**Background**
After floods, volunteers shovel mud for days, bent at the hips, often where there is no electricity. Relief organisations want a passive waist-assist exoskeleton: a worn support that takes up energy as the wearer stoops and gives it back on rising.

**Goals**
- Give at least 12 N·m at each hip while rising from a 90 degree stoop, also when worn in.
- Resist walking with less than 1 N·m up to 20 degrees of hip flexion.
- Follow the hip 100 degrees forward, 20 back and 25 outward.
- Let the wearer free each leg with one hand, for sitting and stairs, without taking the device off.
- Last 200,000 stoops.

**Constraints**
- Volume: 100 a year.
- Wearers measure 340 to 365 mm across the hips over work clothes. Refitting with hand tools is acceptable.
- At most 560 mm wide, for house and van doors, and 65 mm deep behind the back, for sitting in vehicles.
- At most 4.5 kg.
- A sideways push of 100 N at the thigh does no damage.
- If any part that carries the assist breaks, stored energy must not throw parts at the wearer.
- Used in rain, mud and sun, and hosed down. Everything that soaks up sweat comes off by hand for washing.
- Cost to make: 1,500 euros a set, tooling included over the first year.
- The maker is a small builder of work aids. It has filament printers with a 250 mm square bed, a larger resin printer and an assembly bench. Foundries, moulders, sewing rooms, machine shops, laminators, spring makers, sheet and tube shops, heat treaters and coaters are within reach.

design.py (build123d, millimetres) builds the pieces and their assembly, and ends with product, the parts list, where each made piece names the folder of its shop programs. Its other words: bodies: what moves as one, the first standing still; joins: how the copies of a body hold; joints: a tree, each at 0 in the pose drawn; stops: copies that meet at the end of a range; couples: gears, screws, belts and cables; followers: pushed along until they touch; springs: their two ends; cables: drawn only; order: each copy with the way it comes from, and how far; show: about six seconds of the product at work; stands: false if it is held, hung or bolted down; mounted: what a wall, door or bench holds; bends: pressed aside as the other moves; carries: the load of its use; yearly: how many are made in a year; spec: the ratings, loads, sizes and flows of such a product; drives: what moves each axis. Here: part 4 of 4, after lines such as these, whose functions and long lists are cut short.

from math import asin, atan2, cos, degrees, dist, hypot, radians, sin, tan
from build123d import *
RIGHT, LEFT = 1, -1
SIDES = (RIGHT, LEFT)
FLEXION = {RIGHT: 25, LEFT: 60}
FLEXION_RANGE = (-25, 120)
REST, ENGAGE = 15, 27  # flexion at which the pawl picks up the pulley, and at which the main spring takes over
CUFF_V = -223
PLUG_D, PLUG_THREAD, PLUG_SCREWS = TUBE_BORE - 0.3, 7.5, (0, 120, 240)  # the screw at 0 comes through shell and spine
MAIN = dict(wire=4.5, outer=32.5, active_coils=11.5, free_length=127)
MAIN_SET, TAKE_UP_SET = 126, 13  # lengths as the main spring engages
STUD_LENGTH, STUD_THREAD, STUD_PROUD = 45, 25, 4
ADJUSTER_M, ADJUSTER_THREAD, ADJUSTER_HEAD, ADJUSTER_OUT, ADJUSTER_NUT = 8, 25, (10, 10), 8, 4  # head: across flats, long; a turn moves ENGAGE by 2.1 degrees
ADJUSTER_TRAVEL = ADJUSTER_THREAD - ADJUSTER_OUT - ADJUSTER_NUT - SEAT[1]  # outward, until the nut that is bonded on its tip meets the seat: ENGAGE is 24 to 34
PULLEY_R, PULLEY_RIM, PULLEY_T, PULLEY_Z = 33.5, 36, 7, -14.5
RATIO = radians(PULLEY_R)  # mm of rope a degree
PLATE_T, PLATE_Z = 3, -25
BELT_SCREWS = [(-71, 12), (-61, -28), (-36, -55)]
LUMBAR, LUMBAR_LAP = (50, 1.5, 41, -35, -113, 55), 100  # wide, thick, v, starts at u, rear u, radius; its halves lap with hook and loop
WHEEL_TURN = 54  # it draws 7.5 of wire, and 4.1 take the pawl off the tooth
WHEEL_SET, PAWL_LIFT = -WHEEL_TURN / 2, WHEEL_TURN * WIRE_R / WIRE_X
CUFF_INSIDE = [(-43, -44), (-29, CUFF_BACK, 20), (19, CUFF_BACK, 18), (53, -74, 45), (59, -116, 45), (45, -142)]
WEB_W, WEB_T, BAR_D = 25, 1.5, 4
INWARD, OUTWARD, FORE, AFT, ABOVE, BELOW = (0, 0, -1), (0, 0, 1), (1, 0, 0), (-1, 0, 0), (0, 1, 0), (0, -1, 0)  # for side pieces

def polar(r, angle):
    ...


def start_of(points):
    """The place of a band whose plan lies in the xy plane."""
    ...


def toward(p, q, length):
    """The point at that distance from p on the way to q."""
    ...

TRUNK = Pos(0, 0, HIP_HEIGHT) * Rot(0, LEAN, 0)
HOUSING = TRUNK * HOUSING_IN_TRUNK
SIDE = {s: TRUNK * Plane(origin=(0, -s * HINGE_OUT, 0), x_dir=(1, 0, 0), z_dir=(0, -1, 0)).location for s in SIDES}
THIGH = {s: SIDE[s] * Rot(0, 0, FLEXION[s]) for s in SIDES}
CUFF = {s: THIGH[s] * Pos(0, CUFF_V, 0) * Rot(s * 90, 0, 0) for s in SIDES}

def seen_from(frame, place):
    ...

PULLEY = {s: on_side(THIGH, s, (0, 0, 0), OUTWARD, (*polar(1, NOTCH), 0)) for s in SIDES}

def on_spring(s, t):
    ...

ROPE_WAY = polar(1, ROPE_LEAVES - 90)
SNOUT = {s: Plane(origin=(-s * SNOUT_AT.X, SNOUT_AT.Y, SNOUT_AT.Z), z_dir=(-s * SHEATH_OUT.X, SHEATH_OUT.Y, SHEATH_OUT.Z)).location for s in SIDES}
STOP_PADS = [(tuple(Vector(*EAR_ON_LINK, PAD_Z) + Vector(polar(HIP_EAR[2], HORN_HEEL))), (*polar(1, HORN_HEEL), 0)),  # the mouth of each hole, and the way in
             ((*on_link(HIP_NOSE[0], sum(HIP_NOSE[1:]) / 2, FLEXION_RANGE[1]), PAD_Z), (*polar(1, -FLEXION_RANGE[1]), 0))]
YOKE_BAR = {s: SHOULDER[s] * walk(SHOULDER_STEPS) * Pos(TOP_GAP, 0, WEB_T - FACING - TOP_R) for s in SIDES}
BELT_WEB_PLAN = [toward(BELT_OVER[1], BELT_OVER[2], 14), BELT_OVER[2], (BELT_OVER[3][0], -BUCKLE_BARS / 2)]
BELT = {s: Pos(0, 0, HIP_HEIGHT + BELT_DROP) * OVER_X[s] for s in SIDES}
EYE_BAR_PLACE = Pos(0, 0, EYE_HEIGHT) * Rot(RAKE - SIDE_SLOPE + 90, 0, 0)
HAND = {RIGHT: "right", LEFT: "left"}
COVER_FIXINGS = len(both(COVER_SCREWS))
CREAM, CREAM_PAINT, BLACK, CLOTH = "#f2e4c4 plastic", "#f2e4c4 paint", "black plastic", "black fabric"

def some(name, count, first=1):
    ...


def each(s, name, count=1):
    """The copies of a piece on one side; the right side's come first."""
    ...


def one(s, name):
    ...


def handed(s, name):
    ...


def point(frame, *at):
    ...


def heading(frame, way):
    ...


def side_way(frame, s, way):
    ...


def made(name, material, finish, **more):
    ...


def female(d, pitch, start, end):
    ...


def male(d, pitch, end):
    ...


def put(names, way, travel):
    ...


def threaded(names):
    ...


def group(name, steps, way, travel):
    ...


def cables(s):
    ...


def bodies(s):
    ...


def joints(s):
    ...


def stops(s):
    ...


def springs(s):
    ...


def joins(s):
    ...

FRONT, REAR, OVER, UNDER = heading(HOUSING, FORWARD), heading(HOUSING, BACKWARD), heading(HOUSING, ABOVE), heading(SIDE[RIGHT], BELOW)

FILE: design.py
def pack_order(s):
    up, down = (heading(on_spring(s, 0), (0, 0, k)) for k in (1, -1))
    screws = [put(name, heading(on_spring(s, 0), (*polar(1, a), 0)), 12) for name, a in zip(each(s, "Tube screw", 4), PLUG_SCREWS[1:] * 2)]
    adjuster = group(f"adjuster {HAND[s]}", [{"put": [one(s, "Rope adjuster")]}, put(one(s, "Adjuster nut"), up, 30)], down, 30)
    seat = [{"put": [one(s, "Spring seat")]}, *adjuster, put(one(s, "Adjuster stop nut"), up, 10), put(each(s, "Sheath ferrule", 2)[0], down, 15)]
    return [{"put": [one(s, "Guide tube")]}, *group(f"seat {HAND[s]}", seat, down, 25), *screws[:2],
            put(handed(s, "Main spring"), up, 160), put(one(s, "Spring cap"), up, 80), put(handed(s, "Take-up spring"), up, 80),
            *group(f"rope end {HAND[s]}", [{"put": [one(s, "Rope stud")]}, put(one(s, "Cable nut"), up, 30), put(one(s, "Lock nut"), up, 10)], up, 100),
            *group(f"tube head {HAND[s]}", [{"put": [one(s, "Tube head")]}, put(one(s, "Cap buffer"), down, 10)], up, 25), *screws[2:]]


def housing_order():
    steps = [{"put": ["Spine channel-1"]}, put(some("Spine nut", 12), FRONT, 45)]
    for s in SIDES:
        steps += group(f"foot {HAND[s]}", [{"put": [handed(s, "Foot block")]}, put(each(s, "Foot insert", 4), FRONT, 15), put(each(s, "Truss insert", 4), [0, -s, 0], 15),
                                           put(one(s, "Sheath grommet"), heading(HOUSING * SNOUT[s], (0, 0, 1)), 12)], [0, -s, 0], 80)
    steps += [*group("shell", [{"put": ["Outer back shell-1"]}, put(some("Shell insert", 6), FRONT, 15)], REAR, 60), put(some("Spine screw", 12), REAR, 25)]
    for s in SIDES:
        steps += [*group(f"spring pack {HAND[s]}", pack_order(s), FRONT, 50), put([one(s, "Seat screw"), one(s, "Head screw")], REAR, 25)]
    steps += [put("Inner back shell-1", FRONT, 20), put(some("Lid screw", 6), FRONT, 15), put("Back pad-1", FRONT, 30)]
    for s in SIDES:
        steps += [put(handed(s, "Width spacer"), [0, -s, 0], 20), put(handed(s, "Truss"), [0, -s, 0], 40), put(each(s, "Truss screw", 4), [0, -s, 0], 45)]
    return steps


def belt_order():
    """The belt is sewn by itself, screwed to the hip plates, and hung on the trusses with them."""
    behind = heading(TRUNK, AFT)
    steps = [{"put": ["Belt wing-1"]}, put("Hip pad-1", [0, 1, 0], 15), put("Belt front-1", [0, 1, 0], 15), threaded("Lumbar band-1"),
             put("Lumbar loop tape-1", behind, 15), put("Lumbar hook tape-1", behind, 15), threaded("Lumbar band-2"),
             put("Hip pad-2", [0, 1, 0], 15), put("Belt wing-2", [0, 1, 0], 15), put("Belt front-2", [0, -1, 0], 15), put("Belt buckle-1", [1, 0, 0], 30),
             put(some("Belt slider", 2), [1, 0, 0], 30), threaded(some("Belt webbing", 2)),
             *(put(each(s, "Belt rivet", 2), heading(BELT[s] * start_of(BELT_WEB_PLAN), (0, 0, 1)), 12) for s in SIDES),
             put("Ladder lock-5", [-1, 0, 0], 30), threaded("Buttock strap-1"), threaded("Buttock strap-2")]
    for s in SIDES:
        steps += [*group(f"hip plate {HAND[s]}", [{"put": [one(s, "Hip plate")]}, put(each(s, "Plate nut", 2), [0, s, 0], 10)], [0, -s, 0], 15),
                  put(each(s, "Belt washer", 3), [0, s, 0], 15), put(each(s, "Belt screw", 3), [0, s, 0], 20)]
    return [*group("belt", steps, UNDER, 60), *(put(each(s, "Plate screw", 2), [0, -s, 0], 40) for s in SIDES)]


def leg_order(s):
    h, out, inward, fore, aft, up = HAND[s], [0, -s, 0], [0, s, 0], heading(TRUNK, FORE), heading(TRUNK, AFT), heading(THIGH[s], ABOVE)
    rings = lambda name: [one(s, f"{name} outer ring"), one(s, f"{name} inner ring")]
    on_pawl, *in_cover = each(s, "Wire stop", 4)
    pads = [put(pad, side_way(THIGH, s, tuple(-Vector(way))), 10) for pad, (_, way) in zip(each(s, "Stop pad", 2), STOP_PADS)]
    # The release wire, with its one swaged stop, is threaded through the pawl here, and hangs free
    link = [{"put": [handed(s, "Thigh lug")]}, put(one(s, "Lug bush"), inward, 15), put(one(s, "Tip bush"), out, 15), *pads,
            *group(f"beam {h}", [{"put": [one(s, "Thigh beam")]}, put(one(s, "Cuff bush"), inward, 25)], heading(THIGH[s], BELOW), 65), put(each(s, "Beam rivet", 2), out, 25),
            put(one(s, "Pawl spring"), up, 65), put(one(s, "Pawl"), up, 60), put(one(s, "Pawl pin"), out, 25), put(on_pawl, up, 20), put(one(s, "Head lid"), inward, 20)]
    # The guard loop is threaded and crimped in the loose cover
    cover = [{"put": [handed(s, "Thigh cover")]}, put(each(s, "Cover insert", COVER_FIXINGS), inward, 15), put(in_cover, inward, 20),
             put([one(s, "Wheel insert"), one(s, "Wheel peg")], out, 15), put([one(s, "Detent plunger"), one(s, "Detent ball")], out, 15),
             put(one(s, "Loop wheel"), out, 15), put(one(s, "Wheel screw"), out, 20)]
    cuff = [{"put": [one(s, "Cuff")]}, put(each(s, "Cuff bar", 2), heading(CUFF[s], (0, 0, 1)), 60), put(one(s, "Cuff peg"), out, 20), put(one(s, "Cuff pin"), out, 20),
            put(each(s, "Flange screw", 4), inward, 55), put(one(s, "Thigh pad"), up, 75), put(one(s, "Thigh slider"), up, 40), threaded(one(s, "Thigh strap")),
            put(one(s, "Thigh loop tape"), up, 30), put(one(s, "Thigh hook tape"), up, 30)]
    # With the cover on and its inner side still open, the release wire is laid round the post, out of the slot and through the nipple, and clamped; then the lid goes on
    leg = [{"put": [handed(s, "Hip block")]}, *(put(bush, way, 30) for bush, way in zip(each(s, "Hinge bush", 2), (aft, fore))),
           put(one(s, "Rest pin"), inward, 20), put(rings("Small bearing"), inward, 35), put(rings("Bearing"), inward, 20),
           *group(f"link {h}", link, out, 30), put(one(s, "Catch wheel"), up, 40), put(one(s, "Hip pulley"), inward, 60), put(one(s, "Axle washer"), out, 10),
           put(one(s, "Axle screw"), out, 20), *group(f"cover {h}", cover, out, 30), put(one(s, "Wire nipple"), out, 15), put(one(s, "Thigh lid"), inward, 15),
           put(each(s, "Cover screw", COVER_FIXINGS), inward, 12), put(one(s, "End plate"), out, 10), put(each(s, "End screw", 2), out, 20), put(one(s, "Tab washer"), out, 10),
           *group(f"cuff {h}", cuff, inward, 25), put(one(s, "Cuff washer"), out, 15), put(one(s, "Cuff screw"), out, 20),
           put(each(s, "Sheath ferrule", 2)[1], side_way(SIDE, s, (*ROPE_WAY, 0)), 15),
           put(one(s, "Rope stop"), heading(PULLEY[s], FORE), 15), put(handed(s, "Pulley guard"), inward, 20), put(each(s, "Guard screw", 2), inward, 25)]
    past_ledge = {"put": [f"@leg {h}"], "path": [[0, -s * 1.8, 0], [45 * v for v in UNDER]]}
    return [{"group": f"leg {h}", "steps": leg}, past_ledge, put(one(s, "Hinge pin"), fore, 85), put(one(s, "Hinge clip"), out, 25)]


def vest_order():
    """The vest is sewn by itself, and only threaded on yoke and eyes, so that it comes off by hand for washing."""
    ahead = heading(TRUNK, FORE)
    eyes = [step for k in (1, 2) for step in group(f"eye {k}", [{"put": [f"Strap eye-{k}"]}, put(f"Eye bar-{k}", heading(HOUSING * EYE_BAR_PLACE, (0, 0, 1)), 40)], FRONT, 30)]
    vest = [{"put": ["Shoulder strap-1"]}, put("Chest buckle-1", ahead, 30), threaded([handed(s, "Chest strap") for s in SIDES]), threaded("Shoulder strap-2"),
            put(some("Shoulder pad", 2), heading(TRUNK, (-1, 0, -1)), 30), put(some("Ladder lock", 2), OVER, 40), put(some("Ladder lock", 2, 3), ahead, 30),
            threaded(some("Top tab", 2) + some("Side tab", 2)), put("Strap yoke-1", REAR, 30), threaded(some("Top strap", 2))]
    return [*eyes, put(some("Eye screw", 4), FRONT, 25), *group("vest", vest, FRONT, 30), put(some("Yoke screw", 4), FRONT, 25), put(some("Side slider", 2), FRONT, 40),
            threaded([handed(s, "Side strap") for s in SIDES])]


def pose(right, left, abduction=0, swivel=0, release=0):
    move = {"flexion right": right - FLEXION[RIGHT], "flexion left": left - FLEXION[LEFT]}
    return move | {f"{name} {HAND[s]}": a for s in SIDES for name, a in (("abduction", abduction), ("swivel", swivel), ("release", release))}


ALUMINIUM, STAINLESS, ACETAL = "aluminium 6061-T6", "stainless steel 304", "acetal (POM)"
MAIN_RATE = 81500 * MAIN["wire"] ** 4 / (8 * (MAIN["outer"] - MAIN["wire"]) ** 3 * MAIN["active_coils"])  # 16.6 N/mm
# The lined sheath turns 160 degrees: new (friction 0.05) it gives back 76 % of the work, 17 N m a hip at 90 degrees.
# The parts are sized for a worn one (0.11), with the adjuster out against its stop
ROPE_GIVE, ROPE_FRICTION = 4.5, 1.35  # what rope and sheath give at full load; pull at the pulley over pull at the spring, while stooping
FULL_PULL = ROPE_FRICTION * MAIN_RATE * (MAIN["free_length"] - MAIN_SET + (FLEXION_RANGE[1] - ENGAGE) * RATIO + ADJUSTER_TRAVEL - ROPE_GIVE)  # 1180 N, 40 N m at the hip
CUFF_PUSH, CUFF_PUSH_AT = FULL_PULL * PULLEY_R / -CUFF_V, toward(*CUFF_INSIDE[3:5], 25)  # the thigh presses on the cuff's front
STRAP_PULL = FULL_PULL * PULLEY_R / seen_from(TRUNK, YOKE_BAR[LEFT]).position.Z

product = {
    "name": "Waist-assist exoskeleton",
    "yearly": 100,
    "pieces": {
        **dict([
            *(made(n, "ASA", CREAM) for n in ("Outer back shell", "Foot block right", "Foot block left", "Strap yoke", "Width spacer right", "Width spacer left",
                                              "End plate", "Cuff")),
            *(made(n, "ASA", BLACK) for n in ("Strap eye", "Pulley guard right", "Pulley guard left")),
            *(made(n, "ABS", CREAM) for n in ("Inner back shell", "Head lid", "Thigh lid")),
            *(made(n, "resin", CREAM_PAINT) for n in ("Thigh cover right", "Thigh cover left")),
            made("Spine channel", "aluminium 5052-H32", "aluminium"),
            made("Hip plate", "aluminium 5052-H32", "#c9b3a8 paint", threads=[female(3, 0.5, (*p, 0), (*p, PLATE_T)) for p in BELT_SCREWS]),
            *(made(n, ALUMINIUM, "aluminium") for n in ("Guide tube", "Tube head", "Spring seat", "Spring cap", "Cable nut", "Thigh beam")),
            *(made(n, ALUMINIUM, CREAM_PAINT) for n in ("Truss right", "Truss left", "Hip block right", "Hip block left")),
            made("Loop wheel", ALUMINIUM, "black"),
            made("Hinge bush", "phosphor bronze", "bronze"),
            made("Hip pulley", "aluminium 7075-T6", "black"),
            *(made(n, "aluminium 7075-T6", "aluminium") for n in ("Thigh lug right", "Thigh lug left", "Cuff pin")),
            made("Cap buffer", "rubber NBR", "black rubber"),
            *(made(n, STAINLESS, "stainless steel") for n in ("Tab washer", "Take-up spring right", "Take-up spring left", "Pawl spring")),
            *(made(n, "stainless steel 420", "stainless steel") for n in ("Hinge pin", "Catch wheel", "Pawl")),
            *(made(n, "spring steel", "blackened steel") for n in ("Main spring right", "Main spring left")),
            *(made(n, "foam", "black foam") for n in ("Back pad", "Hip pad", "Thigh pad", "Shoulder pad")),  # faced with cloth
            *(made(n, "fabric", CLOTH) for n in ("Shoulder strap", "Top strap", "Top tab", "Side strap right", "Side strap left", "Side tab", "Chest strap right",
                                                 "Chest strap left", "Belt wing", "Lumbar band", "Buttock strap", "Belt front", "Belt webbing", "Thigh strap")),
        ]),
        **{name: {"bought": size} | ({"finish": "stainless steel"} if "screw" in name else {}) for size, names in {
            "CLINCH M4": ["Spine nut"], "CLINCH M5": ["Plate nut"], "DIN6799 6": ["Hinge clip"], "ISO4035 M5": ["Lock nut"], "ISO4035 M8": ["Adjuster nut", "Adjuster stop nut"],
            "INSERT M3x5": ["Cover insert"], "INSERT M4x6": ["Foot insert", "Shell insert", "Wheel insert"], "INSERT M5x8": ["Truss insert"],
            "ISO10642 M3x16": ["Guard screw"], "ISO10642 M4x10": ["Spine screw", "Flange screw"], "ISO10642 M4x14": ["Seat screw", "Head screw"], "ISO7380 M3x5": ["Belt screw"],
            "ISO7380 M3x6": ["Cover screw"], "ISO7380 M4x6": ["Tube screw"], "ISO7380 M4x8": ["Lid screw"], "ISO7380 M4x10": ["Eye screw"], "ISO7380 M4x20": ["Yoke screw"],
            "ISO7380 M5x10": ["Axle screw"], "ISO7380 M5x25": ["Plate screw", "Truss screw"], "ISO7089 M3": ["Belt washer"],
            "BEARING 6804": ["Small bearing inner ring", "Small bearing outer ring"],
            "ISO2338 3x6": ["Wheel peg"], "ISO2338 4x18": ["Cuff peg"], "ISO2338 4x32": ["Eye bar"], "ISO2338 4x40": ["Cuff bar"]}.items() for name in names},
        **{name: {"bought": size, "finish": "blackened steel"} for name, size in (
            ("End screw", "TAPPING 2.9x6.5"), ("Cuff screw", "ISO7380 M6x10"), ("Belt rivet", "RIVET 3x3.5"))},
        **{name: {"bought": kind, "material": STAINLESS, "finish": "stainless steel"} for name, kind in (
            ("Axle washer", "mudguard washer 5.3 x 20 x 1.2"), ("Cuff washer", "ISO 7094 extra large washer M6"), ("Rope stop", "swage stop 5.5 x 10 for 2.5 mm wire rope"),
            ("Wire stop", "crimp stop 4 x 4 for 1.5 mm wire"), ("Wire nipple", "screw nipple 4 x 7 for 1.5 mm wire"), ("Sheath ferrule", "Bowden ferrule 7 x 10 for a 6 mm sheath"),
            *((n, "press-in ball spring plunger 5 x 6 with collar, 4 mm ball, 12 to 18 N") for n in ("Detent plunger", "Detent ball")))},
        **{f"{place} {side} tape": {"bought": f"sew-on {side} tape {wide} mm, cut to length", "material": "fabric", "finish": CLOTH}
           for place, wide in (("Thigh", WEB_W), ("Lumbar", LUMBAR[0])) for side in ("hook", "loop")},
        "Beam rivet": {"bought": "RIVET 4x15", "material": "aluminium 5052-H32", "finish": "aluminium"},
        **{name: {"bought": f"hardened and ground dowel pin ISO 8734 {size}", "material": "stainless steel 420", "finish": "stainless steel"} for name, size in (
            ("Rest pin", "5 m6 x 12"), ("Pawl pin", "6 m6 x 16"))},
        **{name: {"bought": f"flanged polymer plain bush {size}", "material": "PA6-GF30", "finish": "dark grey plastic"} for name, size in (
            ("Lug bush", "20 x 23 x 7"), ("Tip bush", "15 x 17 x 5"))},
        "Cuff bush": {"bought": "flanged PTFE-lined plain bush 14 x 16 x 17", "material": "steel DC01", "finish": "zinc steel"},
        **{f"Bearing {ring} ring": {"bought": "sealed full-complement ball bearing 25 x 37 x 7, static rating at least 3.7 kN", "material": "spring steel", "finish": "steel"}
           for ring in ("inner", "outer")},
        "Stop pad": {"bought": "polyurethane cord 4 mm, 95 Shore A, cut to 6", "material": "TPU", "finish": "black rubber"},
        "Rope stud": {"bought": "swage stud M5 x 45 for 2.5 mm wire rope", "material": STAINLESS, "finish": "stainless steel", "threads": [male(5, 0.8, -STUD_THREAD)]},
        "Rope adjuster": {"bought": "Bowden adjusting screw M8 x 25 for a 7 mm ferrule", "material": ALUMINIUM, "finish": "aluminium",
                          "threads": [male(ADJUSTER_M, 1.25, ADJUSTER_THREAD)]},
        "Sheath grommet": {"bought": "flanged grommet for a 6 mm cable", "material": "rubber EPDM", "finish": "black rubber"},
        "Wheel screw": {"bought": "shoulder screw M4, shoulder 5 x 4", "material": "brass C360", "finish": "brass", "threads": [male(4, 0.7, -5)]},
        **{name: {"bought": kind, "material": ACETAL, "finish": BLACK} for name, kind in (
            ("Belt buckle", "side-release buckle 50 mm"), ("Chest buckle", "side-release buckle 25 mm"), ("Ladder lock", "ladder lock 25 mm"),
            ("Side slider", "three-bar webbing slider 25 mm"), ("Thigh slider", "three-bar webbing slider 25 mm"), ("Belt slider", "three-bar webbing slider 50 mm"))},
    },
    "bodies": {"frame": ["Spine channel-1"], **bodies(RIGHT), **bodies(LEFT)},
    # Back and thigh pads lie on self-adhesive hook-and-loop tape, and pull off for washing; the tape isn't drawn
    "joins": [*joins(RIGHT), *joins(LEFT), ["Back pad-1", "Inner back shell-1", "glue"]],
    "joints": joints(RIGHT) + joints(LEFT),
    "stops": stops(RIGHT) + stops(LEFT),
    "couples": [{"follows": f"{follows} {HAND[s]}", "drive": f"{drive} {HAND[s]}", "ratio": ratio, "cable": True}
                for s in SIDES for follows, drive, ratio in (("pawl", "release", -PAWL_LIFT / WHEEL_TURN), ("rope", "pulley", RATIO))],
    # The rope draws the pulley back until its catch wheel lies against the pawl; the main spring pushes its cap against the cable nut, and the plunger its ball against the wheel
    "followers": [{"joint": f"{joint} {HAND[s]}", "between": [one(s, a), one(s, b)], "toward": way} for s in SIDES
                  for joint, a, b, way in (("pulley", "Catch wheel", "Pawl", -1), ("spring", "Spring cap", "Cable nut", -1), ("detent", "Detent ball", "Loop wheel", 1))],
    "bends": [[pad, handed(s, "Hip block")] for s in SIDES for pad in each(s, "Stop pad", 2)],
    "springs": springs(RIGHT) + springs(LEFT),
    # Nothing is electric. Each side has a 2.5 mm 7 x 19 rope (4 kN), made up with sheath, ferrules, adjuster, stud and stop, and proof-loaded, before it is laid in:
    # the stud passes through the spring pack, the stop and the sheath through the foot. Release wire and guard loop are 1 mm rope in a nylon coat.
    "cables": cables(RIGHT) + cables(LEFT),
    "order": [*housing_order(), *belt_order(), *leg_order(RIGHT), *leg_order(LEFT), *vest_order()],
    "show": [{"move": pose(25, -20), "seconds": 0.6}, {"move": pose(-20, 25), "seconds": 0.5},  # free walking
             {"move": pose(10, 10, 20), "seconds": 0.5},  # feet apart
             {"move": pose(115, 115, 20, 12), "seconds": 1.8, "steady": True},  # stooping loads the springs
             {"move": pose(0, 0, 5, -10), "seconds": 1.1},  # they help the wearer up
             {"move": pose(0, 0, release=WHEEL_TURN), "seconds": 0.4},  # the wheels switch them off
             {"move": pose(80, 0, release=WHEEL_TURN), "seconds": 0.6}, {"move": pose(0, 0, release=WHEEL_TURN), "seconds": 0.5},  # a free step up
             {"move": pose(0, 0), "seconds": 0.3}, {"move": pose(FLEXION[RIGHT], FLEXION[LEFT]), "seconds": 1, "steady": True}],
    "carries": [{"on": [one(s, "Cuff")], "newtons": round(CUFF_PUSH), "way": heading(THIGH[s], FORE), "at": point(CUFF[s], *CUFF_PUSH_AT, 0)} for s in SIDES],
    "spec": {"grams": 3300,
             "loads": [{"on": "Strap yoke-1", "newtons": round(STRAP_PULL), "way": heading(YOKE_BAR[s], AFT), "at": point(YOKE_BAR[s], 0, 0, 0)} for s in SIDES]},
    "drives": [],  # the wearer moves every axis
    "stands": False,
    "mounted": ["Back pad-1"],
}
